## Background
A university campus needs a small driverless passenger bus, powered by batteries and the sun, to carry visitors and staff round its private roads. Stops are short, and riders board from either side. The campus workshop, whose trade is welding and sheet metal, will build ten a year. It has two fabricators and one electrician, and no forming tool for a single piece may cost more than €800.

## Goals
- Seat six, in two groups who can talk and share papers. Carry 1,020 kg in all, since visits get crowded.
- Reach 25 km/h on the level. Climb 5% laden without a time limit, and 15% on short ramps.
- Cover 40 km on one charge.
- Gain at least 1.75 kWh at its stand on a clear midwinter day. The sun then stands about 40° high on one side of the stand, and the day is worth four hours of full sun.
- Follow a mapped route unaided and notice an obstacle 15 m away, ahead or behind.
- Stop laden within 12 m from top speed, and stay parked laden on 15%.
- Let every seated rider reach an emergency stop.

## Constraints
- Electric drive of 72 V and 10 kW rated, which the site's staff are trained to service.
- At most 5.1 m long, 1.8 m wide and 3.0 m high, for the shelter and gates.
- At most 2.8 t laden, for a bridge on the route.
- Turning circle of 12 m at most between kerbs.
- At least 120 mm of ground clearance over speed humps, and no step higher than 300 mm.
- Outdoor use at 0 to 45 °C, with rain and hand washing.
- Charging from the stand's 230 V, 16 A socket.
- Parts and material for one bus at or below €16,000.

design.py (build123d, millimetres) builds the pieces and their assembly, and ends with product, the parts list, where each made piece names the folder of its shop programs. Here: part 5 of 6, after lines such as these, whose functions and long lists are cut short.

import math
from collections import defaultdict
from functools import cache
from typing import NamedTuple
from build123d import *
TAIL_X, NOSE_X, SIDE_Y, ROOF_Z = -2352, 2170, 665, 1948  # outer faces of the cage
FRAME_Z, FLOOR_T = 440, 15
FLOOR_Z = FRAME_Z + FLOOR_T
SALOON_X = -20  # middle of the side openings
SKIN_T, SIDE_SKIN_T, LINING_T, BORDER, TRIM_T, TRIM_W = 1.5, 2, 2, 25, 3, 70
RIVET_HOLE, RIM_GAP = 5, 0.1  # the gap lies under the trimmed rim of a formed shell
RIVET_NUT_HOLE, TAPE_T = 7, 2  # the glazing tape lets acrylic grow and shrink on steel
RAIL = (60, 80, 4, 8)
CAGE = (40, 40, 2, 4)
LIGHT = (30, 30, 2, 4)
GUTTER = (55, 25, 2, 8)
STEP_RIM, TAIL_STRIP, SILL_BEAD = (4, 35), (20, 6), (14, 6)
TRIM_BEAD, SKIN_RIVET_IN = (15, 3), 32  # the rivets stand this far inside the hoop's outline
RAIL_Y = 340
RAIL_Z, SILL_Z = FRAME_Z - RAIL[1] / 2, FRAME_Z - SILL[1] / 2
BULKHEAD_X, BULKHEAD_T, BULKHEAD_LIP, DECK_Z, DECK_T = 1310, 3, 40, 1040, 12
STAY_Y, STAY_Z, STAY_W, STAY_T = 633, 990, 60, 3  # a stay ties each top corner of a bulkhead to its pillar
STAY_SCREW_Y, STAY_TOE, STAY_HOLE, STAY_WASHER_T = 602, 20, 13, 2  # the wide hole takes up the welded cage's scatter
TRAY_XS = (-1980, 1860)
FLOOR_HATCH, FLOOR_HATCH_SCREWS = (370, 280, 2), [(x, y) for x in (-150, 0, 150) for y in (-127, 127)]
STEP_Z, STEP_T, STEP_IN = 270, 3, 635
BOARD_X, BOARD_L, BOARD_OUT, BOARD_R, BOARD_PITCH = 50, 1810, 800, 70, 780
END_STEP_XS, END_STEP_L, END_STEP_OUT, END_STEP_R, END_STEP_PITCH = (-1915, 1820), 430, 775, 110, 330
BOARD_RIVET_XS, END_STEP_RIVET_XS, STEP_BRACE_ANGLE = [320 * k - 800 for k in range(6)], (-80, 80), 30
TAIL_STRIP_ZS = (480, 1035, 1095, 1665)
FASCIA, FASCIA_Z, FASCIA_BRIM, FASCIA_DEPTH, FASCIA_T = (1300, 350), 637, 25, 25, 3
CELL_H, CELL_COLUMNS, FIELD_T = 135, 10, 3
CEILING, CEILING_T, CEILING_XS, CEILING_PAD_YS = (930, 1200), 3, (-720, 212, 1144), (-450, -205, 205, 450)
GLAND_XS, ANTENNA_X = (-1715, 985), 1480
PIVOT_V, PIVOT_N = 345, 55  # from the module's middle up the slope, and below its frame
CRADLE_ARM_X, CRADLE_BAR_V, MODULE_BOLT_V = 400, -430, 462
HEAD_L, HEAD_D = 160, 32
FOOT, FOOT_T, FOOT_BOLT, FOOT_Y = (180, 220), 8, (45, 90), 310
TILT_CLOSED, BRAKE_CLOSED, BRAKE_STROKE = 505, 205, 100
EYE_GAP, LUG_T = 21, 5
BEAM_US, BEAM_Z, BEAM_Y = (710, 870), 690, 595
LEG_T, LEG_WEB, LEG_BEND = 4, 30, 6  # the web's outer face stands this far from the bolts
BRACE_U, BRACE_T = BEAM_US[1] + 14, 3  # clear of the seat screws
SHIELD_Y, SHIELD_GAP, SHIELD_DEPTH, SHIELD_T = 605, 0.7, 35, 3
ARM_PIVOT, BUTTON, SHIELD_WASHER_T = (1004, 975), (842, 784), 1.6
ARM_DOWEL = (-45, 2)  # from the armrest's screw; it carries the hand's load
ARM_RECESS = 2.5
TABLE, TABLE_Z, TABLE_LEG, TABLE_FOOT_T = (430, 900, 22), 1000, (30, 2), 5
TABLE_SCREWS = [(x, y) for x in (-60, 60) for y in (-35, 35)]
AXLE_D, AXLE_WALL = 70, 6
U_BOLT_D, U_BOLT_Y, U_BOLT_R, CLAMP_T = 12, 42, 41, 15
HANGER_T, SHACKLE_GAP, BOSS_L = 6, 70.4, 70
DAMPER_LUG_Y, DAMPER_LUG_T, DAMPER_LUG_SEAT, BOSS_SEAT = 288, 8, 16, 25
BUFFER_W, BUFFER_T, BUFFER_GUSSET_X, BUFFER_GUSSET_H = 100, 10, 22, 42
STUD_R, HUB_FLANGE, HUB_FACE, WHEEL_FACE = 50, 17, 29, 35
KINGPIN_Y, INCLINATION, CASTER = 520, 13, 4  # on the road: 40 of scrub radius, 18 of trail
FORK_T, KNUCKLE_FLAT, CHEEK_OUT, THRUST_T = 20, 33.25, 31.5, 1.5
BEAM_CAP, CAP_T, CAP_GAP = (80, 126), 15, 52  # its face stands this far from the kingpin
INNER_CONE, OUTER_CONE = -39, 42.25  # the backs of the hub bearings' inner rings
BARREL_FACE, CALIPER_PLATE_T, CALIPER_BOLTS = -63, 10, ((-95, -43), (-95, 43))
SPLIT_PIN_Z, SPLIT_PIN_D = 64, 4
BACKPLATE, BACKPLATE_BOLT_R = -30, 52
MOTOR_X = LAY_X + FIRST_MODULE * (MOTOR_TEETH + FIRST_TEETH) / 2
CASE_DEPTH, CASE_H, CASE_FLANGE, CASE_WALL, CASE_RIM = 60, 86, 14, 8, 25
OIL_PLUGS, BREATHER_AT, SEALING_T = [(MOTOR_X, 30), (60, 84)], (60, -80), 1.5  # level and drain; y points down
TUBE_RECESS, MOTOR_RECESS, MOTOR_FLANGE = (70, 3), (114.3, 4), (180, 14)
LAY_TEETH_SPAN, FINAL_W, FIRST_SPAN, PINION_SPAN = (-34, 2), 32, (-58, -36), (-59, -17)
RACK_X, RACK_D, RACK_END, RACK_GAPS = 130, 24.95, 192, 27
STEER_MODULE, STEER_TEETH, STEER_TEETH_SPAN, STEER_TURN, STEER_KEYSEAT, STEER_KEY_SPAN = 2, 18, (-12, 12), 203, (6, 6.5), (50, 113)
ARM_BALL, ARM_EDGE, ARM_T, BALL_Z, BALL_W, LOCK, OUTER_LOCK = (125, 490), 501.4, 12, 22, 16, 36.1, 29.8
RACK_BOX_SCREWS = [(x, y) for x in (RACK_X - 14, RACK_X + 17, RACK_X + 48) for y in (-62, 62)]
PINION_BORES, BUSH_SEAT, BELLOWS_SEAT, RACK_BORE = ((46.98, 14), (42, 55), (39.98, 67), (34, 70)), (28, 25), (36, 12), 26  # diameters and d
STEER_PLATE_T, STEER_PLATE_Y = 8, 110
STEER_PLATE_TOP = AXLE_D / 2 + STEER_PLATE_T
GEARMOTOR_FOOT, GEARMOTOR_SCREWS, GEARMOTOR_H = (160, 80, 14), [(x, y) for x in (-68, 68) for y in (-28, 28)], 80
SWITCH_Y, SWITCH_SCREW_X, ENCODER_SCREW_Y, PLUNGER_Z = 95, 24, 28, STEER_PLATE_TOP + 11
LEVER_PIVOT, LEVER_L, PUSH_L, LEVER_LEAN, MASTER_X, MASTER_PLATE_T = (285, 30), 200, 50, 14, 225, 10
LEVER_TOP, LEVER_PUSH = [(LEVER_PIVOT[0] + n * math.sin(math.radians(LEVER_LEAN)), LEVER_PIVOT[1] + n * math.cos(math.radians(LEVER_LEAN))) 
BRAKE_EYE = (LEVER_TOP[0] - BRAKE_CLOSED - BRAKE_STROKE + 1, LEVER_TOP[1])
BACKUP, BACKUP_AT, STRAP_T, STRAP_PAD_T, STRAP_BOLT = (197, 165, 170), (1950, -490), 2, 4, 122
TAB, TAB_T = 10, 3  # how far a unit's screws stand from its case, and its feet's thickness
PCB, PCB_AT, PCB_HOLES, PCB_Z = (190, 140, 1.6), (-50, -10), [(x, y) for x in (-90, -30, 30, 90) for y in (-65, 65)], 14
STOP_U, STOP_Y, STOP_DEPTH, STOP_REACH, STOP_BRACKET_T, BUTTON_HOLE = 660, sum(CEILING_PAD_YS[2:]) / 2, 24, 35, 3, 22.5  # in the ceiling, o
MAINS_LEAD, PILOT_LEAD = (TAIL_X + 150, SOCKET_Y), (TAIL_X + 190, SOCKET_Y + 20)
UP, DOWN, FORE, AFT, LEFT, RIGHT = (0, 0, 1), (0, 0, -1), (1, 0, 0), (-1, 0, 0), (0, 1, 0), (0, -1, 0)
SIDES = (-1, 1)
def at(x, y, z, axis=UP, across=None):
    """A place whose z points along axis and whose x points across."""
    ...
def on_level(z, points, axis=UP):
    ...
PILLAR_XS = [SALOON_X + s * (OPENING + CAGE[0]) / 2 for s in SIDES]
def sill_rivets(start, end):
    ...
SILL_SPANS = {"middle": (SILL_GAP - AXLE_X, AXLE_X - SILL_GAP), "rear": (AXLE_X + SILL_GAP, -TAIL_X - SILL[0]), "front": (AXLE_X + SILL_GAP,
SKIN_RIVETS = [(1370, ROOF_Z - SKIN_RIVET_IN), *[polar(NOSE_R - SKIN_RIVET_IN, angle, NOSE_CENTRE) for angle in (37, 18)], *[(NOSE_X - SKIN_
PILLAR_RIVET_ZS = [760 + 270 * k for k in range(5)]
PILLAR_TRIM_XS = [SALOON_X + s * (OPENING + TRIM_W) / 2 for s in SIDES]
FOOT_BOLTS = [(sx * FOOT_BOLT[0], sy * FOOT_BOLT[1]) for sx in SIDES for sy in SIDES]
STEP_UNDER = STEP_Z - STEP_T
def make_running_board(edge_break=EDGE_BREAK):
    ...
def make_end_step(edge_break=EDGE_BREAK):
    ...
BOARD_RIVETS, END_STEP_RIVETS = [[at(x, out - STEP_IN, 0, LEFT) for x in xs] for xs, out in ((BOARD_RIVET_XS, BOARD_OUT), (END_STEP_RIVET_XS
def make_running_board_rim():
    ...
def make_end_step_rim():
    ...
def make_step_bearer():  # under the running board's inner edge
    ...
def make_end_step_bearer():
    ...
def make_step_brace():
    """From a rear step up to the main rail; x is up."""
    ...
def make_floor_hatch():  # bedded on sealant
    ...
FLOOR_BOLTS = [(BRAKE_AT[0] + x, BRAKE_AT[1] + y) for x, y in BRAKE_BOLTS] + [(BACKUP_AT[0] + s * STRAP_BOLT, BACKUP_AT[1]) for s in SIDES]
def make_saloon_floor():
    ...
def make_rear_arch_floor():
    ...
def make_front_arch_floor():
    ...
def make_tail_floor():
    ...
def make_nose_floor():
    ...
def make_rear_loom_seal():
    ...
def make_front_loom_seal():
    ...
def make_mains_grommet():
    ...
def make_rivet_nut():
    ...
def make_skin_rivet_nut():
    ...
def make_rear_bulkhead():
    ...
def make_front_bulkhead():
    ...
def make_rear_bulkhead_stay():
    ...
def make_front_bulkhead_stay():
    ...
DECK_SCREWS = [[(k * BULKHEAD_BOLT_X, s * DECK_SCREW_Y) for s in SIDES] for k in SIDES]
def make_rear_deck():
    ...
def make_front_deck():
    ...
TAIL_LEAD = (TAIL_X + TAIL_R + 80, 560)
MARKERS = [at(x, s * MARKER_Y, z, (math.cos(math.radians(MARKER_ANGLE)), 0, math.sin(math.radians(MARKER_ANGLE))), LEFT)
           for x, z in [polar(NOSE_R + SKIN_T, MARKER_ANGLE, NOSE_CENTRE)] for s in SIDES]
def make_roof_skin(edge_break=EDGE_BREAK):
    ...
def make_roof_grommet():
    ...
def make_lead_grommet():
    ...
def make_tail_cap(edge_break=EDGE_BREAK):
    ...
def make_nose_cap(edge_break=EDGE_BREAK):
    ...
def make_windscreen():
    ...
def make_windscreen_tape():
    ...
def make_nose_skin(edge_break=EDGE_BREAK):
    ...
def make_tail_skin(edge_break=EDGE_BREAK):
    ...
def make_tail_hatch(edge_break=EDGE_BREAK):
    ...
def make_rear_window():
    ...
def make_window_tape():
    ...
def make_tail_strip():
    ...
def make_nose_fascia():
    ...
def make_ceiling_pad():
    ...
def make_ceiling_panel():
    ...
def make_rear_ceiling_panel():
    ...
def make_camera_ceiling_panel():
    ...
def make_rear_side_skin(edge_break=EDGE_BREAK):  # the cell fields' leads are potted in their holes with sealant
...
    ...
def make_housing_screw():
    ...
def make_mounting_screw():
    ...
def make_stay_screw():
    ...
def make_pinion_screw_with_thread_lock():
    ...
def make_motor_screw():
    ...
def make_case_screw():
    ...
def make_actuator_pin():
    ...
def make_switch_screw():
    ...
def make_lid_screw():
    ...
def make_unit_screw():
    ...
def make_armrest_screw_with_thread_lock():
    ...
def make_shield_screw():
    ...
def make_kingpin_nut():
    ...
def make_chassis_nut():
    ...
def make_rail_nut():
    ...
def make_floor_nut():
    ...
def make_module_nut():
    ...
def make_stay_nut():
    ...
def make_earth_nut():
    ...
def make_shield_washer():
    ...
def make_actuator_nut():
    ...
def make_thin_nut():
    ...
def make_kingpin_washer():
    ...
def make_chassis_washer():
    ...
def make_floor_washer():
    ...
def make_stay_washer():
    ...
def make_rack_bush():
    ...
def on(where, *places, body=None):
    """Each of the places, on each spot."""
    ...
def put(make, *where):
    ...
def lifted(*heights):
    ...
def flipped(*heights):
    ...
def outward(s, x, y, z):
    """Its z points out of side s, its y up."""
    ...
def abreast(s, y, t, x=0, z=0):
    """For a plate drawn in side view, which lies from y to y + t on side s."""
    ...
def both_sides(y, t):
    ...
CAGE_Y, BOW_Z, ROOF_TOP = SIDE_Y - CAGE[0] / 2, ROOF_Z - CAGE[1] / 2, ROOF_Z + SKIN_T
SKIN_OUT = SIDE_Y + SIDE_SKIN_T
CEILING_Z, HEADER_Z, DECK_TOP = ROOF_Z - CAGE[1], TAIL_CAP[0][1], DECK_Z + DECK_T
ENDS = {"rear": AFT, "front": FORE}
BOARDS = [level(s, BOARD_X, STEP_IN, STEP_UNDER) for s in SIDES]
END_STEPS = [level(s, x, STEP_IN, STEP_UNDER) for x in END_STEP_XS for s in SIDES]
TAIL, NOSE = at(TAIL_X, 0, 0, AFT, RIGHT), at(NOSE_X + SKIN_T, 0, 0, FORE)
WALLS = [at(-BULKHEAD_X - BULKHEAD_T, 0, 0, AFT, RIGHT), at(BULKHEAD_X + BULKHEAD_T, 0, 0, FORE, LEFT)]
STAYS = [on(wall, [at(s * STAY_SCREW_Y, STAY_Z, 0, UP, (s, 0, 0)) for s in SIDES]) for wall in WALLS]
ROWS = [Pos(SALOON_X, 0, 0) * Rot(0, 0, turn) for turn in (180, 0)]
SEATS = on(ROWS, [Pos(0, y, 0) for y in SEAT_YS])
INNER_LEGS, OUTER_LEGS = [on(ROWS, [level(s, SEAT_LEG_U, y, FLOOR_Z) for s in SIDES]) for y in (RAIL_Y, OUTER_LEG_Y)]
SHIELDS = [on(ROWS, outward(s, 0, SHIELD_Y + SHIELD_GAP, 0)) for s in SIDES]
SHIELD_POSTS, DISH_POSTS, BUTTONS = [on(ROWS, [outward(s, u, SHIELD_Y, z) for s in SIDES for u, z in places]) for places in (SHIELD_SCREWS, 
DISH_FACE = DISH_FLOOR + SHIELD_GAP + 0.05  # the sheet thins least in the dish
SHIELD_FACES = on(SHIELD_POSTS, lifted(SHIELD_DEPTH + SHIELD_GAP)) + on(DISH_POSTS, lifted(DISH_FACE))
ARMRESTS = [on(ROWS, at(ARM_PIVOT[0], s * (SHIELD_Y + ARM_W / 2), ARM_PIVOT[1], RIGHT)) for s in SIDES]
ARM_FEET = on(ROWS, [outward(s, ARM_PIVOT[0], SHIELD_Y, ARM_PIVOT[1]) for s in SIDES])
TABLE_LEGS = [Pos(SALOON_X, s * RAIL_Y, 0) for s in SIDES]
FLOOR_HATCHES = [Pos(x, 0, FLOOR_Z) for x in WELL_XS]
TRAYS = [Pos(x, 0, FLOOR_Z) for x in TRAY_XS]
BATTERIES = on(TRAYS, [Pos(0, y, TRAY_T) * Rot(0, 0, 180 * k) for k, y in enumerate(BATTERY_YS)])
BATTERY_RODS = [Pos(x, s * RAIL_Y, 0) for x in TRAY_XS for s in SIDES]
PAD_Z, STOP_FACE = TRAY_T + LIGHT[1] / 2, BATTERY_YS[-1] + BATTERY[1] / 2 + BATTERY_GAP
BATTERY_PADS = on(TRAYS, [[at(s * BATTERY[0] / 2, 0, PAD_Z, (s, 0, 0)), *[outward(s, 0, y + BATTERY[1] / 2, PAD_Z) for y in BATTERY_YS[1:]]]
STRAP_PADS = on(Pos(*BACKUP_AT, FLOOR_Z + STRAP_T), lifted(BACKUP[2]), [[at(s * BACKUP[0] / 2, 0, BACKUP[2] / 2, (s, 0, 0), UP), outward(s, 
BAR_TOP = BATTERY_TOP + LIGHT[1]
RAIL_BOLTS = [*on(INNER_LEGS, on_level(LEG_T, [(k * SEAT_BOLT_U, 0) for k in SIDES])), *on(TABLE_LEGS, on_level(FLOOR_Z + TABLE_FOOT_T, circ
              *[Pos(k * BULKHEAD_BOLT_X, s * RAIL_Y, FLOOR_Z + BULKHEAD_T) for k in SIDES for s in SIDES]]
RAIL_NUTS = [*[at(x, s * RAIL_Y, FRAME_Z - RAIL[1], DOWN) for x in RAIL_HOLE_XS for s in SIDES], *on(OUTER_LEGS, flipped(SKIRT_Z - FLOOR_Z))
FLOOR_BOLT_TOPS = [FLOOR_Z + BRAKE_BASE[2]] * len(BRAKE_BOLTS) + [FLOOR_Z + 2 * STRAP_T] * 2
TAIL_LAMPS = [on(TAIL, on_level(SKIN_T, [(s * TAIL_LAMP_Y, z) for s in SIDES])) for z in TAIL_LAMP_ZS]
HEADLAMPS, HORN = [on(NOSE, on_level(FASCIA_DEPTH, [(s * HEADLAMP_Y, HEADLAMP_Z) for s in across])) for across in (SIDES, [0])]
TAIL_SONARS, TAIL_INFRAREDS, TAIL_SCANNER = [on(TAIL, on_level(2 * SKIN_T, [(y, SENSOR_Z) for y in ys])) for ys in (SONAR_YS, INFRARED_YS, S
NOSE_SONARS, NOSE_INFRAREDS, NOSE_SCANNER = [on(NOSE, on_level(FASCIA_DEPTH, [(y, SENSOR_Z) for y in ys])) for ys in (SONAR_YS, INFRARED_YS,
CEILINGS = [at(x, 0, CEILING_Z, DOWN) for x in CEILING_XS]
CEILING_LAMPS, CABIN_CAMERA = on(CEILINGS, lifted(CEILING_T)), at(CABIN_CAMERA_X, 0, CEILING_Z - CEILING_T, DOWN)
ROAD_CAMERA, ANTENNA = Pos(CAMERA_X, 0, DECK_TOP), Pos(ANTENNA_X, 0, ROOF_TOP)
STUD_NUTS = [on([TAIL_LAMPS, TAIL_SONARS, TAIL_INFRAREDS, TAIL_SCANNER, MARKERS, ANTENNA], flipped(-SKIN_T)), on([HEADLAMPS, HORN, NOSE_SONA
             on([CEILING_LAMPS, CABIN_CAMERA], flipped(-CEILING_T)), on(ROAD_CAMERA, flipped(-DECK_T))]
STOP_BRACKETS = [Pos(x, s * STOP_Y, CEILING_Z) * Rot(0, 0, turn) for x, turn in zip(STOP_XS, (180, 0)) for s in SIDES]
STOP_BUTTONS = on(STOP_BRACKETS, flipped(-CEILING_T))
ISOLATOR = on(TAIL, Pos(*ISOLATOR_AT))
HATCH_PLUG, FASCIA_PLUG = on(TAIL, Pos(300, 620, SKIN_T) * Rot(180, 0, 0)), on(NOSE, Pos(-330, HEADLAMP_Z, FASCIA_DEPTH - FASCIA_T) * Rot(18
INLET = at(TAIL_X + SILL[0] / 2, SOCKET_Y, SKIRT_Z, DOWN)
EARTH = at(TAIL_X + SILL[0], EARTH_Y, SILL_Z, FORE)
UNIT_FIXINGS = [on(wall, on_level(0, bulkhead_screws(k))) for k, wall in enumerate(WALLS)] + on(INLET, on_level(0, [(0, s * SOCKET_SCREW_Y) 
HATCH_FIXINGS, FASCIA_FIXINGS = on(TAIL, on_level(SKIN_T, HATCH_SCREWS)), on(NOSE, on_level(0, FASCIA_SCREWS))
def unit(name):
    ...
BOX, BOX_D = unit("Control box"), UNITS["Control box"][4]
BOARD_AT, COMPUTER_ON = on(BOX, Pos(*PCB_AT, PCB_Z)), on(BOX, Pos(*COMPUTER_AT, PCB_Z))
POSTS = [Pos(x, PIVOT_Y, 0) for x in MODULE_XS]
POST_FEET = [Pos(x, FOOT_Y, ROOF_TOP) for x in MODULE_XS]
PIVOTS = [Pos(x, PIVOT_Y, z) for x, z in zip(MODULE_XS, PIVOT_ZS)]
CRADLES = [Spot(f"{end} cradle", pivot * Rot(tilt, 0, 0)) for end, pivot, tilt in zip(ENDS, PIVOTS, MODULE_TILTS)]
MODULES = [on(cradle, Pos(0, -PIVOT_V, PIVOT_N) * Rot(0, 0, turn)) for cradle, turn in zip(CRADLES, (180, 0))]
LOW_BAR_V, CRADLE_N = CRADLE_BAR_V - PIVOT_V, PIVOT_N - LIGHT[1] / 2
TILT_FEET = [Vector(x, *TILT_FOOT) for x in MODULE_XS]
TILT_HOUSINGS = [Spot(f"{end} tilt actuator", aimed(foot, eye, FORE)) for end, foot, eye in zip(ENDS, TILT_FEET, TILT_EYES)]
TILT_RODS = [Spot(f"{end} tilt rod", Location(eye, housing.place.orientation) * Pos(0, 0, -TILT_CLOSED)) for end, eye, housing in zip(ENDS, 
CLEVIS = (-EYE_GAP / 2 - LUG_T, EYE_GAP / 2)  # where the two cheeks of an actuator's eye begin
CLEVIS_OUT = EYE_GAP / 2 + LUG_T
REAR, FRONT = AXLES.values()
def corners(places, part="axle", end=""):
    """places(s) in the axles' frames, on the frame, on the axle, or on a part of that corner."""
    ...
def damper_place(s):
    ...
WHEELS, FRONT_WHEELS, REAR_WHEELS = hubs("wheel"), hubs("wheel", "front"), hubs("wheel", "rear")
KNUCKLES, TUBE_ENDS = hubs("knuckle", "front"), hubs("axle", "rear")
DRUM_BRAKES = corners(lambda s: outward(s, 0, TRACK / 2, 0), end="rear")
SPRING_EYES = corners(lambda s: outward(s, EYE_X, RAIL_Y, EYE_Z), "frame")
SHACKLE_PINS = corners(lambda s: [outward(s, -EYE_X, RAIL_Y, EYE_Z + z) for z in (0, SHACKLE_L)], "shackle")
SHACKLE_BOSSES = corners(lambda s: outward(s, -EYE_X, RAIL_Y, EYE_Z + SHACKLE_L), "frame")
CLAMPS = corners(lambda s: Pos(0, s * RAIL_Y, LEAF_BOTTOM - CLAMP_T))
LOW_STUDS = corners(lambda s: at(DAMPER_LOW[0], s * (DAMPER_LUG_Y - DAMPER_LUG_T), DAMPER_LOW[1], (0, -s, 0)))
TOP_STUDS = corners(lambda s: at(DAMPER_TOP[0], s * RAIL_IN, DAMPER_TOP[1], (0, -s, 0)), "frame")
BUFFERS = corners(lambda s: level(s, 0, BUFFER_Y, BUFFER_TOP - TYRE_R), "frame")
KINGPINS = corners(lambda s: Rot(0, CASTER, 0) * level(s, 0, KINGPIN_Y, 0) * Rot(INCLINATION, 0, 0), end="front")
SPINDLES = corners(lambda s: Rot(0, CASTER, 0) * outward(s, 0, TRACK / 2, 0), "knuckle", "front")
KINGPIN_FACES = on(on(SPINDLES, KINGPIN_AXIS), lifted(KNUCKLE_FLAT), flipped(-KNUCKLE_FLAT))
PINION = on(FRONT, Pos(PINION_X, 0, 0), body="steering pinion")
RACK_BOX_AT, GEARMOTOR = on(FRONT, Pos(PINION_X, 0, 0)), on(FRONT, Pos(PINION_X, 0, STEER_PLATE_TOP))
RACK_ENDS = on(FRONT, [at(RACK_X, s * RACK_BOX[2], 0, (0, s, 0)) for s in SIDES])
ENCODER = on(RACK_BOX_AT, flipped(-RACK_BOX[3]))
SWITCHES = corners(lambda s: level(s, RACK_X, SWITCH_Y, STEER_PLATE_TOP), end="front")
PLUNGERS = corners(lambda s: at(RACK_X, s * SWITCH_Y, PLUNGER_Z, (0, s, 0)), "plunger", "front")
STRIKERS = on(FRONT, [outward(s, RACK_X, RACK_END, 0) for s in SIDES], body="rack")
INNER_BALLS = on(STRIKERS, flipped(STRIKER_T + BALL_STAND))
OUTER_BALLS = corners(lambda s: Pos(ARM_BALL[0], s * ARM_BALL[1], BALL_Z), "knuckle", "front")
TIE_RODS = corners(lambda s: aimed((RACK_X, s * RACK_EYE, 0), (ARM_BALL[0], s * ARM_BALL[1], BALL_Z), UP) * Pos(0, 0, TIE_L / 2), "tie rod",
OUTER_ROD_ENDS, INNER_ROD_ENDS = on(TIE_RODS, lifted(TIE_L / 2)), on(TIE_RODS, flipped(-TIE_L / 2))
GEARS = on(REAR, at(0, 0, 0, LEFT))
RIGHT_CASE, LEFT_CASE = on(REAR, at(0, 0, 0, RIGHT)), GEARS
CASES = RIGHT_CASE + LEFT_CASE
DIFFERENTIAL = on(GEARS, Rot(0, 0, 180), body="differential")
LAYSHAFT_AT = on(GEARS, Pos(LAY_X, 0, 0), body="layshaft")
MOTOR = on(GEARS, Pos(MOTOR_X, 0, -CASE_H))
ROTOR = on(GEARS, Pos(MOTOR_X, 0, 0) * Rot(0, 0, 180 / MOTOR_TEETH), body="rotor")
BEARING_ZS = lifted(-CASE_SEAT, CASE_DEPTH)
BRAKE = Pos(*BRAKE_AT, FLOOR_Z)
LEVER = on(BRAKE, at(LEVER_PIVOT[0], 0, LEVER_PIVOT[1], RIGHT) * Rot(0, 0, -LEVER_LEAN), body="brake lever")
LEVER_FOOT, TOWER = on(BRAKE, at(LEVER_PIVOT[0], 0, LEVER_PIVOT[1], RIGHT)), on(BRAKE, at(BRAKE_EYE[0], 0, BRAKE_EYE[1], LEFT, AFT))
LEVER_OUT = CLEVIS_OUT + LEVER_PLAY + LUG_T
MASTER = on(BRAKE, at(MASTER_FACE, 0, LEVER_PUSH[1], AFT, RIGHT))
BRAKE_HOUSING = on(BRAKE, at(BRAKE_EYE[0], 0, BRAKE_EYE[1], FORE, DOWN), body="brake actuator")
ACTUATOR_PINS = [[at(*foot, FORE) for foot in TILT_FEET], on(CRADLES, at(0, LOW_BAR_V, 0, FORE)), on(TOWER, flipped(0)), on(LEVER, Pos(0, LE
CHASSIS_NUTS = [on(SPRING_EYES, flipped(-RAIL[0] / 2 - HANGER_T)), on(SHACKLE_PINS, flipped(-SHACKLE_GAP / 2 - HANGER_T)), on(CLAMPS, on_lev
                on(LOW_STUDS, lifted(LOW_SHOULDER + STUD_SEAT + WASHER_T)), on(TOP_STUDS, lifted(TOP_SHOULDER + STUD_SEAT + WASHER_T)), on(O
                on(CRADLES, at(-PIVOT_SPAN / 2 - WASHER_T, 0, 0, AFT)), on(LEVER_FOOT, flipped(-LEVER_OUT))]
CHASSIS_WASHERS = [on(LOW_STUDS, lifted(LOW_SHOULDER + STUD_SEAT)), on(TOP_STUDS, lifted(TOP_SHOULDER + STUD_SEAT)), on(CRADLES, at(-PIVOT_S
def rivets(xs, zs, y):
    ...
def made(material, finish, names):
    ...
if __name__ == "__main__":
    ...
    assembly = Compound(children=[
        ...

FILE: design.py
        *put(make_step_bearer, [at(BOARD_X + k * BOARD_PITCH / 2, s * (STEP_IN + LIGHT[0] / 2), STEP_UNDER - LIGHT[1] / 2, FORE) for k in SIDES for s in SIDES]),  # Step bearer
        *put(make_running_board, BOARDS),  # Running board
        *put(make_running_board_rim, on(BOARDS, lifted(-STEP_RIM[1] / 2))),  # Running board rim
        *put(make_end_step, END_STEPS),  # End step
        *put(make_end_step_rim, on(END_STEPS, lifted(-STEP_RIM[1] / 2))),  # End step rim
        *put(make_step_rivet, [on(on(steps, lifted(-STEP_RIM[1] / 2)), places) for steps, places in ((BOARDS, BOARD_RIVETS), (END_STEPS, END_STEP_RIVETS))]),  # Step rivet
        *put(make_end_step_bearer, [at(END_STEP_XS[0], s * (STEP_IN - LIGHT[0] / 2), STEP_UNDER - LIGHT[1] / 2, FORE) for s in SIDES]),  # End step bearer
        *put(make_step_brace, [at(END_STEP_XS[0], s * (STEP_IN - LIGHT[0]), STEP_UNDER - LIGHT[1] / 2, (0, -s, 0), UP) * Rot(0, STEP_BRACE_ANGLE, 0) for s in SIDES]),  # Step brace

        *put(make_saloon_floor, on(ROWS, Pos(-SALOON_X, 0, FRAME_Z))),  # Saloon floor
        *put(make_rear_arch_floor, lifted(FRAME_Z)),  # Rear arch floor
        *put(make_front_arch_floor, lifted(FRAME_Z)),  # Front arch floor
        *put(make_tail_floor, lifted(FRAME_Z)),  # Tail floor
        *put(make_nose_floor, lifted(FRAME_Z)),  # Nose floor
        *put(make_floor_hatch, FLOOR_HATCHES),  # Floor hatch
        *put(make_panel_screw, on(FLOOR_HATCHES, on_level(FLOOR_HATCH[2], FLOOR_HATCH_SCREWS))),  # Panel screw
        *put(make_rear_loom_seal, lifted(FLOOR_Z)),  # Rear loom seal
        *put(make_front_loom_seal, lifted(FLOOR_Z)),  # Front loom seal
        *put(make_mains_grommet, Pos(*MAINS_LEAD, FLOOR_Z)),  # Mains grommet
        *put(make_rear_bulkhead, WALLS[0]),  # Rear bulkhead
        *put(make_front_bulkhead, WALLS[1]),  # Front bulkhead
        *put(make_rear_bulkhead_stay, STAYS[0]),  # Rear bulkhead stay
        *put(make_front_bulkhead_stay, STAYS[1]),  # Front bulkhead stay
        *put(make_stay_screw, on(STAYS, flipped(-BULKHEAD_T))),  # Stay screw
        *put(make_stay_washer, on(STAYS, lifted(STAY_T))),  # Stay washer
        *put(make_stay_nut, on(STAYS, lifted(STAY_T + STAY_WASHER_T))),  # Stay nut
        *put(make_rear_deck, lifted(DECK_Z)),  # Rear deck
        *put(make_front_deck, lifted(DECK_Z)),  # Front deck
        *put(make_deck_screw, [on_level(DECK_TOP, screws) for screws in DECK_SCREWS]),  # Deck screw
        *put(make_rivet_nut, UNIT_FIXINGS, [on_level(DECK_Z, screws) for screws in DECK_SCREWS]),  # Rivet nut
        *put(make_roof_skin, lifted(ROOF_Z)),  # Roof skin
        *put(make_roof_grommet, [Pos(x, 0, ROOF_TOP) for x in GLAND_XS]),  # Roof grommet
        *put(make_lead_grommet, Pos(*TAIL_LEAD, ROOF_TOP), Pos(*PILOT_LEAD, FLOOR_Z)),  # Lead grommet
        *put(make_tail_cap, Pos()),  # Tail cap
        *put(make_nose_cap, Pos()),  # Nose cap
        *put(make_windscreen, Pos()),  # Windscreen
        *put(make_windscreen_tape, Pos()),  # Windscreen tape
        *put(make_nose_skin, Pos()),  # Nose skin
        *put(make_nose_fascia, on(NOSE, Pos(0, FASCIA_Z, 0))),  # Nose fascia
        *put(make_tail_skin, TAIL),  # Tail skin
        *put(make_tail_hatch, on(TAIL, lifted(SKIN_T))),  # Tail hatch
        *put(make_rear_window, on(TAIL, lifted(SKIN_T + TAPE_T))),  # Rear window
        *put(make_window_tape, on(TAIL, lifted(SKIN_T))),  # Window tape
        *put(make_tail_strip, [at(TAIL_X - SKIN_T - 3, 0, z, LEFT, UP) for z in TAIL_STRIP_ZS]),  # Tail strip
        *put(make_skin_rivet_nut, HATCH_FIXINGS, FASCIA_FIXINGS),  # Skin rivet nut

        *put(make_cover_screw, on(HATCH_FIXINGS, lifted(SKIN_T)), on(FASCIA_FIXINGS, lifted(FASCIA_T))),  # Cover screw
        *put(make_cover_plug, HATCH_PLUG, FASCIA_PLUG),  # Cover plug
        *put(make_ceiling_panel, CEILINGS[2]),  # Ceiling panel
        *put(make_rear_ceiling_panel, CEILINGS[0]),  # Rear ceiling panel
        *put(make_camera_ceiling_panel, CEILINGS[1]),  # Camera ceiling panel
        *put(make_ceiling_pad, on(CEILINGS, [Pos(0, y, CEILING_T + RIM_GAP) for y in CEILING_PAD_YS])),  # Ceiling pad
        *put(make_rear_side_skin, both_sides(SIDE_Y, SIDE_SKIN_T)),  # Rear side skin
        *put(make_front_side_skin, both_sides(SIDE_Y, SIDE_SKIN_T)),  # Front side skin
        *put(make_rear_lining, both_sides(SIDE_Y - LINING_T, LINING_T)),  # Rear lining
        *put(make_front_lining, both_sides(SIDE_Y - LINING_T, LINING_T)),  # Front lining
        *put(make_rear_pillar_trim, [Pos(PILLAR_TRIM_XS[0], s * (SKIN_OUT + TRIM_T / 2), 0) for s in SIDES]),  # Rear pillar trim
        *put(make_front_pillar_trim, [Pos(PILLAR_TRIM_XS[1], s * (SKIN_OUT + TRIM_T / 2), 0) for s in SIDES]),  # Front pillar trim
        *put(make_saloon_sill_trim, [at(0, s * (SIDE_Y + TRIM_T), FLOOR_Z + TRIM_T, (-s, 0, 0), DOWN) for s in SIDES]),  # Saloon sill trim
        *put(make_rear_sill_trim, [at(0, s * (SKIN_OUT + TRIM_T / 2), SILL_Z + END_TRIM_RISE, AFT, UP) for s in SIDES]),  # Rear sill trim
        *put(make_front_sill_trim, [at(0, s * (SKIN_OUT + TRIM_T / 2), SILL_Z + END_TRIM_RISE, FORE, UP) for s in SIDES]),  # Front sill trim
        *put(make_front_sill_bead, [at(0, s * (SKIN_OUT + 3), FLOOR_Z + 6, FORE, UP) for s in SIDES]),  # Front sill bead
        *put(make_saloon_sill_bead, [at(0, s * (SIDE_Y + TRIM_T + TRIM_BEAD[1] / 2), FLOOR_Z + TRIM_T - TRIM_BEAD[0] / 2, FORE, UP) for s in SIDES]),  # Saloon sill bead
        *put(make_pillar_bead, [Pos(x + k * (TRIM_W - TRIM_BEAD[0]) / 2, s * (SKIN_OUT + TRIM_T + TRIM_BEAD[1] / 2), 0) for k, x in zip(SIDES, PILLAR_TRIM_XS) for s in SIDES]),  # Pillar bead
        *put(make_skin_rivet, [outward(s, x, SKIN_OUT, z) for s in SIDES for x, z in SKIN_RIVETS]),  # Skin rivet
        *put(make_gutter, [at(0, s * (SIDE_Y + GUTTER[1] / 2), BOW_Z, FORE, UP) for s in SIDES]),  # Gutter
        *put(make_pillar_rivet, rivets(PILLAR_XS, PILLAR_RIVET_ZS, SKIN_OUT + TRIM_T)),  # Pillar rivet
        *put(make_end_sill_rivet, rivets([k * x for k, end in zip(SIDES, ENDS) for x in sill_rivets(*SILL_SPANS[end])], [SILL_Z], SKIN_OUT + TRIM_T)),  # End sill rivet
        *put(make_saloon_sill_rivet, rivets(sill_rivets(*SILL_SPANS["middle"]), [SILL_Z], SIDE_Y + TRIM_T)),  # Saloon sill rivet
        *put(make_upper_cell_field, both_sides(SKIN_OUT, FIELD_T)),  # Upper cell field
        *put(make_lower_cell_field, both_sides(SKIN_OUT, FIELD_T)),  # Lower cell field
        *put(make_upper_cell_ribbons, both_sides(SKIN_OUT + FIELD_T, 0.3)),  # Upper cell ribbons
        *put(make_lower_cell_ribbons, both_sides(SKIN_OUT + FIELD_T, 0.3)),  # Lower cell ribbons
        *put(make_tail_cell_field, Pos()),  # Tail cell field

        *put(make_roof_gland, [Pos(x, 0, ROOF_TOP) for x in GLAND_XS]),  # Roof gland
        *put(make_post_foot, POST_FEET),  # Post foot
        *put(make_post_screw, on(POST_FEET, on_level(FOOT_T, FOOT_BOLTS))),  # Post screw
        *put(make_rear_post, POSTS[0]),  # Rear post
        *put(make_front_post, POSTS[1]),  # Front post
        *put(make_post_cap, [post * Pos(0, 0, z) for post, z in zip(POSTS, POST_TOPS)]),  # Post cap
        *put(make_post_head, on(PIVOTS, at(-HEAD_L / 2, 0, 0, FORE))),  # Post head
        *put(make_foot_lug, on([at(*foot, FORE) for foot in TILT_FEET], lifted(*CLEVIS))),  # Foot lug
        *put(make_pivot_bush, on(PIVOTS, [at(k * HEAD_L / 2, 0, 0, (-k, 0, 0)) for k in SIDES]), on(SHACKLE_BOSSES, lifted(-BOSS_L / 2), flipped(BOSS_L / 2))),  # Pivot bush
        *put(make_cradle_arm, on(CRADLES, [at(k * CRADLE_ARM_X, -PIVOT_V, CRADLE_N, LEFT) for k in SIDES])),  # Cradle arm
        *put(make_cradle_sleeve, on(MODULES, on_level(-LIGHT[1], MODULE_BOLTS))),  # Cradle sleeve
        *put(make_cradle_bar, on(CRADLES, [at(0, v, CRADLE_N, FORE) for v in (0, LOW_BAR_V)])),  # Cradle bar
        *put(make_pivot_lug, on(CRADLES, [at(x, 0, 0, FORE) for x in (-PIVOT_SPAN / 2, PIVOT_SPAN / 2 - PIVOT_LUG_T)])),  # Pivot lug
        *put(make_rod_lug, on(CRADLES, [at(x, LOW_BAR_V, 0, FORE) for x in CLEVIS])),  # Rod lug
        *put(make_pivot_pin, on(CRADLES, at(PIVOT_SPAN / 2, 0, 0, FORE))),  # Pivot pin
        *put(make_module_frame, MODULES),  # Module frame
        *put(make_module_laminate, MODULES),  # Module laminate
        *put(make_module_cells, MODULES),  # Module cells
        *put(make_module_screw, on(MODULES, on_level(-LIGHT[1], MODULE_BOLTS, DOWN))),  # Module screw
        *put(make_module_nut, on(MODULES, on_level(MODULE_WALL, MODULE_BOLTS))),  # Module nut
        *put(make_tilt_actuator, TILT_HOUSINGS),  # Tilt actuator
        *put(make_tilt_actuator_rod, TILT_RODS),  # Tilt actuator rod
        *put(make_actuator_pin, on(ACTUATOR_PINS, lifted(CLEVIS_OUT))),  # Actuator pin
        *put(make_actuator_nut, on(ACTUATOR_PINS, flipped(-CLEVIS_OUT))),  # Actuator nut

        *put(make_seat_leg, INNER_LEGS, OUTER_LEGS),  # Seat leg
        *put(make_seat_brace, on(ROWS, [at(BRACE_U - s * BRACE_T / 2, 0, 0, (s, 0, 0), (0, s, 0)) for s in SIDES])),  # Seat brace
        *put(make_seat_beam, on(ROWS, [at(u, 0, BEAM_Z + CAGE[1] / 2, LEFT) for u in BEAM_US])),  # Seat beam
        *put(make_seat_sleeve, on(SEATS, on_level(BEAM_Z, SEAT_SCREWS))),  # Seat sleeve
        *put(make_seat_end_plate, on(ROWS, both_sides(BEAM_Y, SHIELD_Y - BEAM_Y))),  # Seat end plate
        *put(make_shield_spacer, SHIELD_POSTS),  # Shield spacer
        *put(make_dish_spacer, DISH_POSTS),  # Dish spacer
        *put(make_left_seat_shield, SHIELDS[0]),  # Left seat shield
        *put(make_right_seat_shield, SHIELDS[1]),  # Right seat shield
        *put(make_shield_washer, SHIELD_FACES),  # Shield washer
        *put(make_shield_screw, on(SHIELD_FACES, lifted(SHIELD_WASHER_T))),  # Shield screw
        *put(make_recline_button, on(BUTTONS, lifted(DISH_FACE))),  # Recline button
        *put(make_pedestal_cover, on(OUTER_LEGS, outward(1, 0, LEG_WEB + RIM_GAP, 0))),  # Pedestal cover
        *put(make_left_armrest, ARMRESTS[0]),  # Left armrest
        *put(make_right_armrest, ARMRESTS[1]),  # Right armrest
        *put(make_armrest_sleeve, ARM_FEET),  # Armrest sleeve
        *put(make_armrest_dowel, on(ROWS, [outward(s, ARM_PIVOT[0] + ARM_DOWEL[0], BEAM_Y, ARM_PIVOT[1] + ARM_DOWEL[1]) for s in SIDES])),  # Armrest dowel
        *put(make_armrest_pad, ARMRESTS),  # Armrest pad
        *put(make_armrest_washer, on(ARM_FEET, lifted(ARM_W - ARM_RECESS))),  # Armrest washer
        *put(make_armrest_screw_with_thread_lock, on(ARM_FEET, lifted(ARM_W))),  # Armrest screw with thread lock
        *put(make_seat_cushion, SEATS),  # Seat cushion
        *put(make_seat_back, SEATS),  # Seat back
        *put(make_seat_shell, SEATS),  # Seat shell
        *put(make_headrest, SEATS),  # Headrest
        *put(make_seat_screw, on(SEATS, on_level(BEAM_Z, SEAT_SCREWS, DOWN))),  # Seat screw
        *put(make_table_foot, on(TABLE_LEGS, lifted(FLOOR_Z))),  # Table foot
        *put(make_table_leg, TABLE_LEGS),  # Table leg
        *put(make_table_bracket, on(TABLE_LEGS, lifted(TABLE_UNDER - TABLE_FOOT_T))),  # Table bracket
        *put(make_table_top, Pos(SALOON_X, 0, TABLE_UNDER)),  # Table top
        *put(make_table_screw, on(TABLE_LEGS, on_level(TABLE_UNDER - TABLE_FOOT_T, TABLE_SCREWS, DOWN))),  # Table screw
        *put(make_rail_bolt, RAIL_BOLTS),  # Rail bolt
        *put(make_outrigger_bolt, on(OUTER_LEGS, lifted(LEG_T))),  # Outrigger bolt
        *put(make_rail_nut, RAIL_NUTS),  # Rail nut

        *put(make_spring_hanger, on(SPRING_EYES, lifted(-RAIL[0] / 2 - HANGER_T, RAIL[0] / 2))),  # Spring hanger
        *put(make_eye_sleeve, on(SPRING_EYES, lifted(-RAIL[0] / 2))),  # Eye sleeve
        *put(make_eye_bolt, on(SPRING_EYES, lifted(RAIL[0] / 2 + HANGER_T))),  # Eye bolt
        *put(make_shackle_boss, on(SHACKLE_BOSSES, lifted(-BOSS_L / 2))),  # Shackle boss
        *put(make_shackle_plate, on(SHACKLE_PINS[::2], lifted(-SHACKLE_GAP / 2 - HANGER_T, SHACKLE_GAP / 2))),  # Shackle plate
        *put(make_shackle_sleeve, on(SHACKLE_PINS, lifted(-SHACKLE_GAP / 2))),  # Shackle sleeve
        *put(make_shackle_bolt, on(SHACKLE_PINS, lifted(SHACKLE_GAP / 2 + HANGER_T))),  # Shackle bolt
        *put(make_leaf_spring, corners(lambda s: Pos(0, s * RAIL_Y, 0))),  # Leaf spring
        *put(make_leaf_spring_tail, corners(lambda s: Pos(0, s * RAIL_Y, 0) * Rot(0, 0, 180), "leaf")),  # Leaf spring tail
        *put(make_spring_saddle, corners(lambda s: [abreast(s, RAIL_Y + y, 10) for y in (-22, 12)])),  # Spring saddle
        *put(make_u_bolt, corners(lambda s: [at(0, s * RAIL_Y + k * U_BOLT_Y, 0, RIGHT) for k in SIDES])),  # U bolt
        *put(make_clamp_plate, CLAMPS),  # Clamp plate
        *put(make_damper_lug, corners(lambda s: abreast(s, DAMPER_LUG_Y - DAMPER_LUG_T, DAMPER_LUG_T))),  # Damper lug
        *put(make_lower_damper_stud, LOW_STUDS),  # Lower damper stud
        *put(make_upper_damper_stud, TOP_STUDS),  # Upper damper stud
        *put(make_damper_tube, corners(damper_place, "damper")),  # Damper tube
        *put(make_damper_rod, corners(damper_place, "damper rod")),  # Damper rod
        *put(make_buffer_bracket, BUFFERS),  # Buffer bracket
        *put(make_buffer_gusset, on(BUFFERS, [at(x, 0, BUFFER_T, FORE) for x in (-BUFFER_GUSSET_X - BUFFER_T, BUFFER_GUSSET_X)])),  # Buffer gusset
        *put(make_bump_stop, BUFFERS),  # Bump stop
        *put(make_chassis_washer, CHASSIS_WASHERS),  # Chassis washer
        *put(make_chassis_nut, CHASSIS_NUTS),  # Chassis nut
        *put(make_wheel_rim, WHEELS),  # Wheel rim
        *put(make_tyre, WHEELS),  # Tyre
        *put(make_wheel_cover, on(WHEELS, lifted(RIM_EDGE))),  # Wheel cover
        *put(make_wheel_stud, on(WHEELS, on_level(HUB_FLANGE, STUDS))),  # Wheel stud
        *put(make_wheel_nut, on(WHEELS, on_level(WHEEL_FACE + 4, STUDS))),  # Wheel nut

        *put(make_front_beam, on(FRONT, Rot(0, CASTER, 0) * at(0, 0, 0, LEFT, UP))),  # Front beam
        *put(make_beam_cap, on(KINGPINS, outward(1, 0, -CAP_GAP - CAP_T, 0))),  # Beam cap
        *put(make_kingpin_fork, on(KINGPINS, lifted(-FORK_Z - FORK_T, FORK_Z))),  # Kingpin fork
        *put(make_kingpin, on(KINGPINS, lifted(KINGPIN_SPAN / 2))),  # Kingpin
        *put(make_kingpin_washer, on(KINGPINS, flipped(-KINGPIN_SPAN / 2))),  # Kingpin washer
        *put(make_kingpin_nut, on(KINGPINS, flipped(-KINGPIN_SPAN / 2 - 3))),  # Kingpin nut
        *put(make_knuckle, SPINDLES),  # Knuckle
        *put(make_kingpin_bush, on(KINGPIN_FACES, flipped(0))),  # Kingpin bush
        *put(make_thrust_washer, KINGPIN_FACES),  # Thrust washer
        *put(make_steering_arm, corners(lambda s: Rot(90 - 90 * s, 0, 0) * Pos(0, 0, -ARM_T / 2), "knuckle", "front")),  # Steering arm
        *put(make_caliper_plate, on(KNUCKLES, lifted(BARREL_FACE))),  # Caliper plate
        *put(make_brake_caliper, KNUCKLES),  # Brake caliper
        *put(make_front_hub, FRONT_WHEELS),  # Front hub
        *put(make_inner_hub_cone, on(KNUCKLES, lifted(INNER_CONE))),  # Inner hub cone
        *put(make_inner_hub_cup, on(FRONT_WHEELS, lifted(INNER_CONE))),  # Inner hub cup
        *put(make_outer_hub_cone, on(KNUCKLES, flipped(OUTER_CONE))),  # Outer hub cone
        *put(make_outer_hub_cup, on(FRONT_WHEELS, flipped(OUTER_CONE))),  # Outer hub cup
        *put(make_hub_seal, on(FRONT_WHEELS, lifted(FRONT_HUB[0][1]))),  # Hub seal
        *put(make_spindle_washer, on(KNUCKLES, lifted(OUTER_CONE))),  # Spindle washer
        *put(make_spindle_nut, on(SPINDLES, lifted(OUTER_CONE + 3))),  # Spindle nut
        *put(make_split_pin, on(SPINDLES, lifted(SPLIT_PIN_Z))),  # Split pin
        *put(make_hub_cap, on(FRONT_WHEELS, lifted(FRONT_HUB[6][1]))),  # Hub cap
        *put(make_brake_disc, FRONT_WHEELS),  # Brake disc

        *put(make_steering_plate, on(FRONT, lifted(AXLE_D / 2))),  # Steering plate
        *put(make_steering_gusset, on(FRONT, both_sides(55, HANGER_T))),  # Steering gusset
        *put(make_rack_housing, RACK_BOX_AT),  # Rack housing
        *put(make_rack_bush, on(RACK_ENDS, flipped(BELLOWS_SEAT[1]))),  # Rack bush
        *put(make_steering_rack, on(FRONT, at(RACK_X, 0, 0, LEFT), body="rack")),  # Steering rack
        *put(make_rack_bellows, RACK_ENDS),  # Rack bellows
        *put(make_bellows_clip, on(RACK_ENDS, lifted(2.5))),  # Bellows clip
        *put(make_steering_pinion, PINION),  # Steering pinion
        *put(make_upper_pinion_bearing_inner, on(PINION, lifted(21))),  # Upper pinion bearing inner
        *put(make_upper_pinion_bearing_outer, on(RACK_BOX_AT, lifted(21))),  # Upper pinion bearing outer
        *put(make_lower_pinion_bearing_inner, on(PINION, lifted(-32))),  # Lower pinion bearing inner
        *put(make_lower_pinion_bearing_outer, on(RACK_BOX_AT, lifted(-32))),  # Lower pinion bearing outer
        *put(make_encoder_magnet, on(PINION, flipped(STEER_PINION[0][1]))),  # Encoder magnet
        *put(make_steering_encoder, ENCODER),  # Steering encoder
        *put(make_steering_gearmotor, GEARMOTOR),  # Steering gearmotor
        *put(make_steering_gearmotor_shaft, on(PINION, lifted(STEER_PLATE_TOP))),  # Steering gearmotor shaft
        *put(make_steering_key, on(PINION, Pos(STEER_KEYSEAT[1], 0, sum(STEER_KEY_SPAN) / 2))),  # Steering key
        *put(make_tie_rod, TIE_RODS),  # Tie rod
        *put(make_rod_end, OUTER_ROD_ENDS),  # Rod end
        *put(make_rod_end_ball, on(OUTER_BALLS, Rot(90, 0, 0))),  # Rod end ball
        *put(make_left_hand_rod_end, INNER_ROD_ENDS),  # Left hand rod end
        *put(make_left_hand_rod_end_ball, INNER_BALLS),  # Left hand rod end ball
        *put(make_left_hand_nut, on(INNER_ROD_ENDS, flipped(-ROD_END_L))),  # Left hand nut
        *put(make_rod_end_spacer, on(OUTER_BALLS, flipped(-BALL_W / 2))),  # Rod end spacer
        *put(make_switch_striker, STRIKERS),  # Switch striker
        *put(make_outer_tie_bolt, on(OUTER_BALLS, flipped(-BALL_Z - ARM_T / 2))),  # Outer tie bolt
        *put(make_limit_switch, SWITCHES),  # Limit switch
        *put(make_limit_switch_plunger, PLUNGERS),  # Limit switch plunger
        *put(make_switch_screw, on(FRONT, on_level(STEER_PLATE_TOP + 22, SWITCH_SCREWS))),  # Switch screw

        *put(make_right_gear_case, RIGHT_CASE),  # Right gear case
        *put(make_left_gear_case, LEFT_CASE),  # Left gear case
        *put(make_case_dowel, on(GEARS, on_level(-12, CASE_DOWELS))),  # Case dowel
        *put(make_case_screw, on(LEFT_CASE, on_level(CASE_FLANGE, CASE_SCREWS))),  # Case screw
        *put(make_sealing_ring, on(LEFT_CASE, on_level(CASE_H, [*OIL_PLUGS, BREATHER_AT]))),  # Sealing ring
        *put(make_oil_plug, on(LEFT_CASE, on_level(CASE_H + SEALING_T, OIL_PLUGS))),  # Oil plug
        *put(make_breather, on(LEFT_CASE, Pos(*BREATHER_AT, CASE_H + SEALING_T))),  # Breather
        *put(make_traction_motor, MOTOR),  # Traction motor
        *put(make_traction_motor_stator, MOTOR),  # Traction motor stator

        *put(make_traction_motor_rotor, on(ROTOR, lifted(-CASE_H))),  # Traction motor rotor
        *put(make_motor_screw, on(RIGHT_CASE, on_level(CASE_H + MOTOR_FLANGE[1], [(MOTOR_X + x, y) for x, y in MOTOR_BOLTS]))),  # Motor screw
        *put(make_motor_key, on(ROTOR, Pos(6, 0, sum(MOTOR_KEY_SPAN) / 2))),  # Motor key
        *put(make_motor_pinion, ROTOR),  # Motor pinion
        *put(make_pinion_washer, on(ROTOR, lifted(PINION_SPAN[1]))),  # Pinion washer
        *put(make_pinion_screw_with_thread_lock, on(ROTOR, lifted(PINION_SPAN[1] + 2))),  # Pinion screw with thread lock
        *put(make_layshaft, LAYSHAFT_AT),  # Layshaft
        *put(make_layshaft_key, on(LAYSHAFT_AT, Pos(11, 0, sum(LAY_KEY_SPAN) / 2))),  # Layshaft key
        *put(make_first_gear, LAYSHAFT_AT),  # First gear
        *put(make_layshaft_bearing_inner, on(LAYSHAFT_AT, BEARING_ZS)),  # Layshaft bearing inner
        *put(make_layshaft_bearing_outer, on(LAYSHAFT_AT, BEARING_ZS, body=REAR.body)),  # Layshaft bearing outer
        *put(make_differential_cage, DIFFERENTIAL),  # Differential cage
        *put(make_side_gear, corners(lambda s: at(0, 0, 0, (0, s, 0)), "wheel", "rear")),  # Side gear
        *put(make_final_gear, DIFFERENTIAL),  # Final gear
        *put(make_differential_bearing_inner, on(DIFFERENTIAL, BEARING_ZS)),  # Differential bearing inner
        *put(make_differential_bearing_outer, on(GEARS, BEARING_ZS)),  # Differential bearing outer
        *put(make_axle_seal, on(CASES, flipped(CASE_H - 3))),  # Axle seal
        *put(make_tube_flange, on(CASES, lifted(CASE_H))),  # Tube flange
        *put(make_axle_tube, CASES),  # Axle tube
        *put(make_bearing_housing, TUBE_ENDS),  # Bearing housing
        *put(make_half_shaft, REAR_WHEELS),  # Half shaft
        *put(make_wheel_bearing_inner, on(REAR_WHEELS, flipped(BACKPLATE))),  # Wheel bearing inner
        *put(make_wheel_bearing_outer, on(TUBE_ENDS, flipped(BACKPLATE))),  # Wheel bearing outer
        *put(make_bearing_collar, on(REAR_WHEELS, flipped(BACKPLATE - 17))),  # Bearing collar
        *put(make_drum_brake, DRUM_BRAKES),  # Drum brake
        *put(make_brake_drum, REAR_WHEELS),  # Brake drum
        *put(make_flange_screw, on(CASES, on_level(TUBE_START, TUBE_BOLTS)), on(KNUCKLES, on_level(BARREL_FACE, CALIPER_BOLTS, DOWN))),  # Flange screw
        *put(make_ring_screw, on(DIFFERENTIAL, on_level(10, RING_BOLTS))),  # Ring screw
        *put(make_housing_screw, on(FRONT, on_level(STEER_PLATE_TOP, RACK_BOX_SCREWS))),  # Housing screw
        *put(make_mounting_screw, on(TUBE_ENDS, on_level(BACKPLATE - 12, BACKPLATE_BOLTS, DOWN)), on(GEARMOTOR, on_level(-STEER_PLATE_T, GEARMOTOR_SCREWS, DOWN)), on(MASTER, on_level(10, MASTER_BOLTS))),  # Mounting screw

        *put(make_brake_base, BRAKE),  # Brake base
        *put(make_brake_tower, on(TOWER, lifted(*CLEVIS))),  # Brake tower
        *put(make_lever_lug, on(LEVER_FOOT, lifted(-LEVER_OUT, LEVER_OUT - LUG_T))),  # Lever lug
        *put(make_master_bracket, on(MASTER, lifted(-MASTER_PLATE_T))),  # Master bracket
        *put(make_brake_lever, on(LEVER, lifted(*CLEVIS))),  # Brake lever
        *put(make_lever_hub, on(LEVER, lifted(-EYE_GAP / 2))),  # Lever hub
        *put(make_lever_sleeve, on(LEVER_FOOT, lifted(LUG_T - LEVER_OUT))),  # Lever sleeve
        *put(make_push_pin, on(LEVER, Pos(0, PUSH_L, -CLEVIS_OUT))),  # Push pin
        *put(make_lever_bolt, on(LEVER_FOOT, lifted(LEVER_OUT))),  # Lever bolt
        *put(make_master_cylinder, MASTER),  # Master cylinder
        *put(make_brake_reservoir, on(MASTER, at(0, 26, sum(MASTER_PORTS) / 2, LEFT))),  # Brake reservoir
        *put(make_master_piston, on(MASTER, Pos(), body="master piston")),  # Master piston
        *put(make_brake_actuator, BRAKE_HOUSING),  # Brake actuator
        *put(make_brake_actuator_rod, on(BRAKE_HOUSING, lifted(LEVER_TOP[0] - BRAKE_EYE[0] - BRAKE_CLOSED), body="brake rod")),  # Brake actuator rod
        *put(make_floor_bolt, [Pos(x, y, z) for (x, y), z in zip(FLOOR_BOLTS, FLOOR_BOLT_TOPS)]),  # Floor bolt
        *put(make_floor_washer, on_level(FRAME_Z, FLOOR_BOLTS, DOWN)),  # Floor washer
        *put(make_floor_nut, on_level(FRAME_Z - 2, FLOOR_BOLTS, DOWN)),  # Floor nut

        *put(make_battery_tray, TRAYS),  # Battery tray
        *put(make_battery_stop, on(TRAYS, [at(0, s * (STOP_FACE + LIGHT[0] / 2), PAD_Z, FORE) for s in SIDES])),  # Battery stop
        *put(make_battery_pad, BATTERY_PADS),  # Battery pad
        *put(make_traction_battery, BATTERIES),  # Traction battery
        *put(make_battery_bar, [at(x, 0, BAR_TOP - LIGHT[1] / 2, LEFT) for x in TRAY_XS]),  # Battery bar
        *put(make_bar_sleeve, on(BATTERY_RODS, lifted(BAR_TOP - LIGHT[1]))),  # Bar sleeve
        *put(make_battery_rod, on(BATTERY_RODS, lifted(BAR_TOP + 15))),  # Battery rod
        *put(make_backup_tray, Pos(*BACKUP_AT, FLOOR_Z)),  # Backup tray
        *put(make_backup_battery, Pos(*BACKUP_AT, FLOOR_Z + STRAP_T)),  # Backup battery
        *put(make_strap_pad, STRAP_PADS),  # Strap pad
        *put(make_backup_strap, at(*BACKUP_AT, FLOOR_Z + STRAP_T, RIGHT)),  # Backup strap
        *put(make_motor_controller, unit("Motor controller")),  # Motor controller
        *put(make_contactor, unit("Contactor")),  # Contactor
        *put(make_isolator, ISOLATOR),  # Isolator
        *put(make_isolator_key, ISOLATOR),  # Isolator key
        *put(make_isolator_nut, on(ISOLATOR, lifted(SKIN_T))),  # Isolator nut
        *put(make_rear_bay_fan, unit("Rear bay fan")),  # Rear bay fan
        *put(make_front_bay_fan, unit("Front bay fan")),  # Front bay fan
        *put(make_backup_relay, unit("Backup relay")),  # Backup relay
        *put(make_stop_relay, unit("Stop relay")),  # Stop relay
        *put(make_drive_relay, unit("Drive relay")),  # Drive relay
        *put(make_brake_relay, unit("Brake relay")),  # Brake relay
        *put(make_brake_battery, unit("Brake battery")),  # Brake battery
        *put(make_main_fuse, unit("Main fuse")),  # Main fuse
        *put(make_tray_fuse, unit("Tray fuse")),  # Tray fuse
        *put(make_backup_fuse_box, unit("Backup fuse box")),  # Backup fuse box
        *put(make_solar_tracker, unit("Solar tracker")),  # Solar tracker
        *put(make_charger, unit("Charger")),  # Charger
        *put(make_fuse_box, unit("Fuse box")),  # Fuse box
        *put(make_converter, unit("Converter")),  # Converter
        *put(make_steering_driver, unit("Steering driver")),  # Steering driver
        *put(make_actuator_driver, unit("Actuator driver")),  # Actuator driver
        *put(make_control_box, BOX),  # Control box
        *put(make_unit_screw, on(UNIT_FIXINGS, lifted(TAB_T))),  # Unit screw
        *put(make_interface_board, BOARD_AT),  # Interface board
        *put(make_computer, COMPUTER_ON),  # Computer
        *put(make_board_screw, on(BOARD_AT, on_level(PCB[2], PCB_HOLES)), on(COMPUTER_ON, on_level(PCB[2], COMPUTER_HOLES))),  # Board screw
        *put(make_control_box_lid, on(BOX, lifted(BOX_D))),  # Control box lid
        *put(make_lid_screw, on(BOX, on_level(BOX_D + LID_T, LID_SCREWS)), on(ENCODER, on_level(4, [(0, s * ENCODER_SCREW_Y) for s in SIDES]))),  # Lid screw
        *put(make_amber_lamp, TAIL_LAMPS[0]),  # Amber lamp
        *put(make_red_lamp, TAIL_LAMPS[1]),  # Red lamp
        *put(make_reversing_lamp, TAIL_LAMPS[2]),  # Reversing lamp
        *put(make_headlamp, HEADLAMPS),  # Headlamp
        *put(make_horn, HORN),  # Horn
        *put(make_marker_lamp, MARKERS),  # Marker lamp
        *put(make_ceiling_lamp, CEILING_LAMPS),  # Ceiling lamp
        *put(make_ultrasonic_sensor, TAIL_SONARS, NOSE_SONARS),  # Ultrasonic sensor
        *put(make_infrared_sensor, TAIL_INFRAREDS, NOSE_INFRAREDS),  # Infrared sensor
        *put(make_laser_scanner, TAIL_SCANNER, NOSE_SCANNER),  # Laser scanner
        *put(make_cabin_camera, CABIN_CAMERA),  # Cabin camera
        *put(make_road_camera, ROAD_CAMERA),  # Road camera
        *put(make_antenna, ANTENNA),  # Antenna
        *put(make_thin_nut, STUD_NUTS, on(OUTER_ROD_ENDS, flipped(-ROD_END_L))),  # Thin nut
        *put(make_stop_button, STOP_BUTTONS),  # Stop button
        *put(make_stop_button_nut, on(STOP_BRACKETS, lifted(STOP_BRACKET_T))),  # Stop button nut
        *put(make_charging_inlet, INLET),  # Charging inlet
        *put(make_earth_stud, EARTH),  # Earth stud
        *put(make_earth_lug, on(EARTH, lifted(EARTH_COLLAR))),  # Earth lug
        *put(make_earth_nut, on(EARTH, lifted(EARTH_COLLAR + EARTH_LUG[1]))),  # Earth nut
    ])

    CAGE_GREY, SKIN_GREY, SILVER, BLACK = "#2b2e33 paint", "#b9bec4 paint", "#c4c8cc paint", "black paint"
    S235, S355, ALU_SHEET, ALU_BAR = "mild steel S235", "structural steel S355", "aluminium 5052-H32", "aluminium 6063-T6"
    SEAT = "coach seat, 390 wide, with headrest"
    MODULE_NAME = "framed solar module, 60 cells, 30 V 270 W"
    MOTOR_NAME = "AC traction motor 72 V 10 kW, 32 N m, 85 N m peak, 4400 rpm, with shaft oil seal, encoder and 80 N m spring brake"
    DIFFERENTIAL_NAME = "four-pinion bevel differential gearbox, 1800 N m"
    TILT_NAME = "electric linear actuator 12 V, 1500 N, 6 mm/s, stroke 400, with end switches and potentiometer"
    BRAKE_NAME = "fast electric linear actuator 12 V 300 W, 750 N, 200 mm/s, stroke 100, with end and load switches"
    WHEEL_NAME = "steel wheel 4.50 B x 12 rated 900 kg, with tyre 155/70 R12 C 104/102 N, 900 kg at 6.25 bar"
    SPRING_NAME = "leaf spring 900 x 50, four leaves of 10, 200 N/mm, 10 kN, with bonded bushes"
    GEARMOTOR_NAME, MASTER_NAME = "hollow-shaft worm gear motor 12 V 350 W, 200 : 1, 100 N m, 130 N m peak, bore 20, IP65", "tandem brake master cylinder 19 mm with reservoir and pressure sensor"
    STOP_NAME, RIVET_NAME = "latching mushroom emergency stop button 22 mm, short body, 2 NC, 24 V 3 A", "multigrip blind rivet 4.8, steel, dome head"
    ISOLATOR_NAME, FAN_NAME = "two-pole battery isolator switch 125 V DC 300 A with key and auxiliary contact, IP67", "brushless fan 92 x 38 with guard and foot, 12 V 4 W, 90 m3/h"
    DAMPER_NAME, SWITCH_NAME = "telescopic damper, eye to eye, stroke 100", "plunger limit switch 24 V 5 A, IP67"
    ROD_END_NAME, LEFT_ROD_END_NAME = "female rod end M12, right-hand, bore 12, 19 kN", "in-line ball joint with boot, stud M12, socket M12 left-hand, 12 kN, 12 deg each way"
    CELL_BLUE, TAN = "#161c33 plastic", "#c8b48c plastic"
    ON_SLIDES = [f"{end} tilt" for end in ENDS]

    product = {
        "name": "Autonomous solar passenger bus",
        "yearly": 10,
        "pieces": {
            **made(S355, BLACK, "Main rail, Cross member, Outrigger, End beam, Middle sill, Rear sill, Front sill, Spring hanger, Shackle plate, Clamp plate, Spring saddle, Damper lug, Front beam, Beam cap, "
                                "Kingpin fork, Steering arm, Caliper plate, Axle tube, Tube flange, Bearing housing, Shackle boss, Upper damper stud, Lower damper stud, Buffer bracket, Buffer gusset"),
            **made(S235, BLACK, "Housing wall, Arch flare, Bumper, Step hanger, Step arm, Step bearer, End step bearer, Step brace, Post foot, Rear post, Front post, Post cap, Post head, Foot lug, Cradle arm, Cradle sleeve, Cradle bar, Pivot lug, Rod lug, "
                                "Seat leg, Seat brace, Seat beam, Seat sleeve, Seat end plate, Shield spacer, Dish spacer, Table foot, Table leg, Table bracket, Steering plate, Steering gusset, Brake base, Brake tower, Lever lug, Master bracket, "
                                "Brake lever, Lever hub, Push pin, Battery tray, Battery stop, Battery bar, Bar sleeve, Backup tray, Backup strap, Rail sleeve, Outrigger sleeve"),
            **made(S235, CAGE_GREY, "Tail hoop, Nose hoop, Cant rail, Rear pillar, Front pillar, Roof bow, Waist rail, Deck keeper, Stop bracket, Grab bracket, Corner gusset, Post pad, Rear bulkhead stay, Front bulkhead stay"),
            **made(S235, SILVER, "Wheel housing, Running board, Running board rim, End step, End step rim"),
            **made(S235, "zinc steel", "Switch striker"),
            **made("steel C45", BLACK, "Knuckle, Front hub, Tie rod"),
            **made("steel C45", "zinc steel", "Pivot pin, Eye sleeve, Shackle sleeve, Lever sleeve, Armrest sleeve, U bolt"),
            **made("steel C45", "steel", "Steering rack, Bearing collar"),
            **made("case-hardening steel 16MnCr5", "steel", "Kingpin, Steering pinion, Motor pinion, Layshaft, First gear, Final gear"),
            **made("aluminium 6061-T6", "aluminium", "Rack housing, Right gear case, Left gear case, Grab rail, Grab spacer"),
            **made("galvanised steel DX51D", CAGE_GREY, "Roof skin, Tail cap, Tail skin, Tail hatch, Rear bulkhead, Front bulkhead"),
            **made("galvanised steel DX51D", SKIN_GREY, "Nose cap, Nose skin, Floor hatch"),
            **made(ALU_SHEET, SKIN_GREY, "Rear side skin, Front side skin"),
            **made(ALU_BAR, "aluminium", "Rear pillar trim, Front pillar trim, Saloon sill trim, Rear sill trim, Front sill trim, Pillar bead, Saloon sill bead"),
            **made(ALU_BAR, BLACK, "Tail strip, Front sill bead"),
            **made(ALU_BAR, "white paint", "Gutter"),
            **made("plywood", "#b0b5ba paint", "Saloon floor, Rear arch floor, Front arch floor, Tail floor, Nose floor"),
            **made("plywood", CAGE_GREY, "Rear deck, Front deck"),
            **made("plywood", "beech", "Table top"),
            **made("acrylic", "clear", "Windscreen"),
            **made("acrylic", "#27415e plastic", "Rear window"),
            **made("ABS", "#2b2e33 plastic", "Nose fascia, Ceiling panel, Rear ceiling panel, Camera ceiling panel, Ceiling pad, Rear lining, Front lining"),
            **made("ABS", "white plastic", "Left seat shield, Right seat shield, Pedestal cover"),
            **made("PA12", "#9a9da0 paint", "Left armrest, Right armrest"),
            **made("PA12", BLACK, "Armrest pad"),
            **made("PA12", "#1f4fa8 paint", "Recline button"),
            **made("FR4", "green plastic", "Interface board"),
            **made("rubber", "black rubber", "Rear loom seal, Front loom seal"),
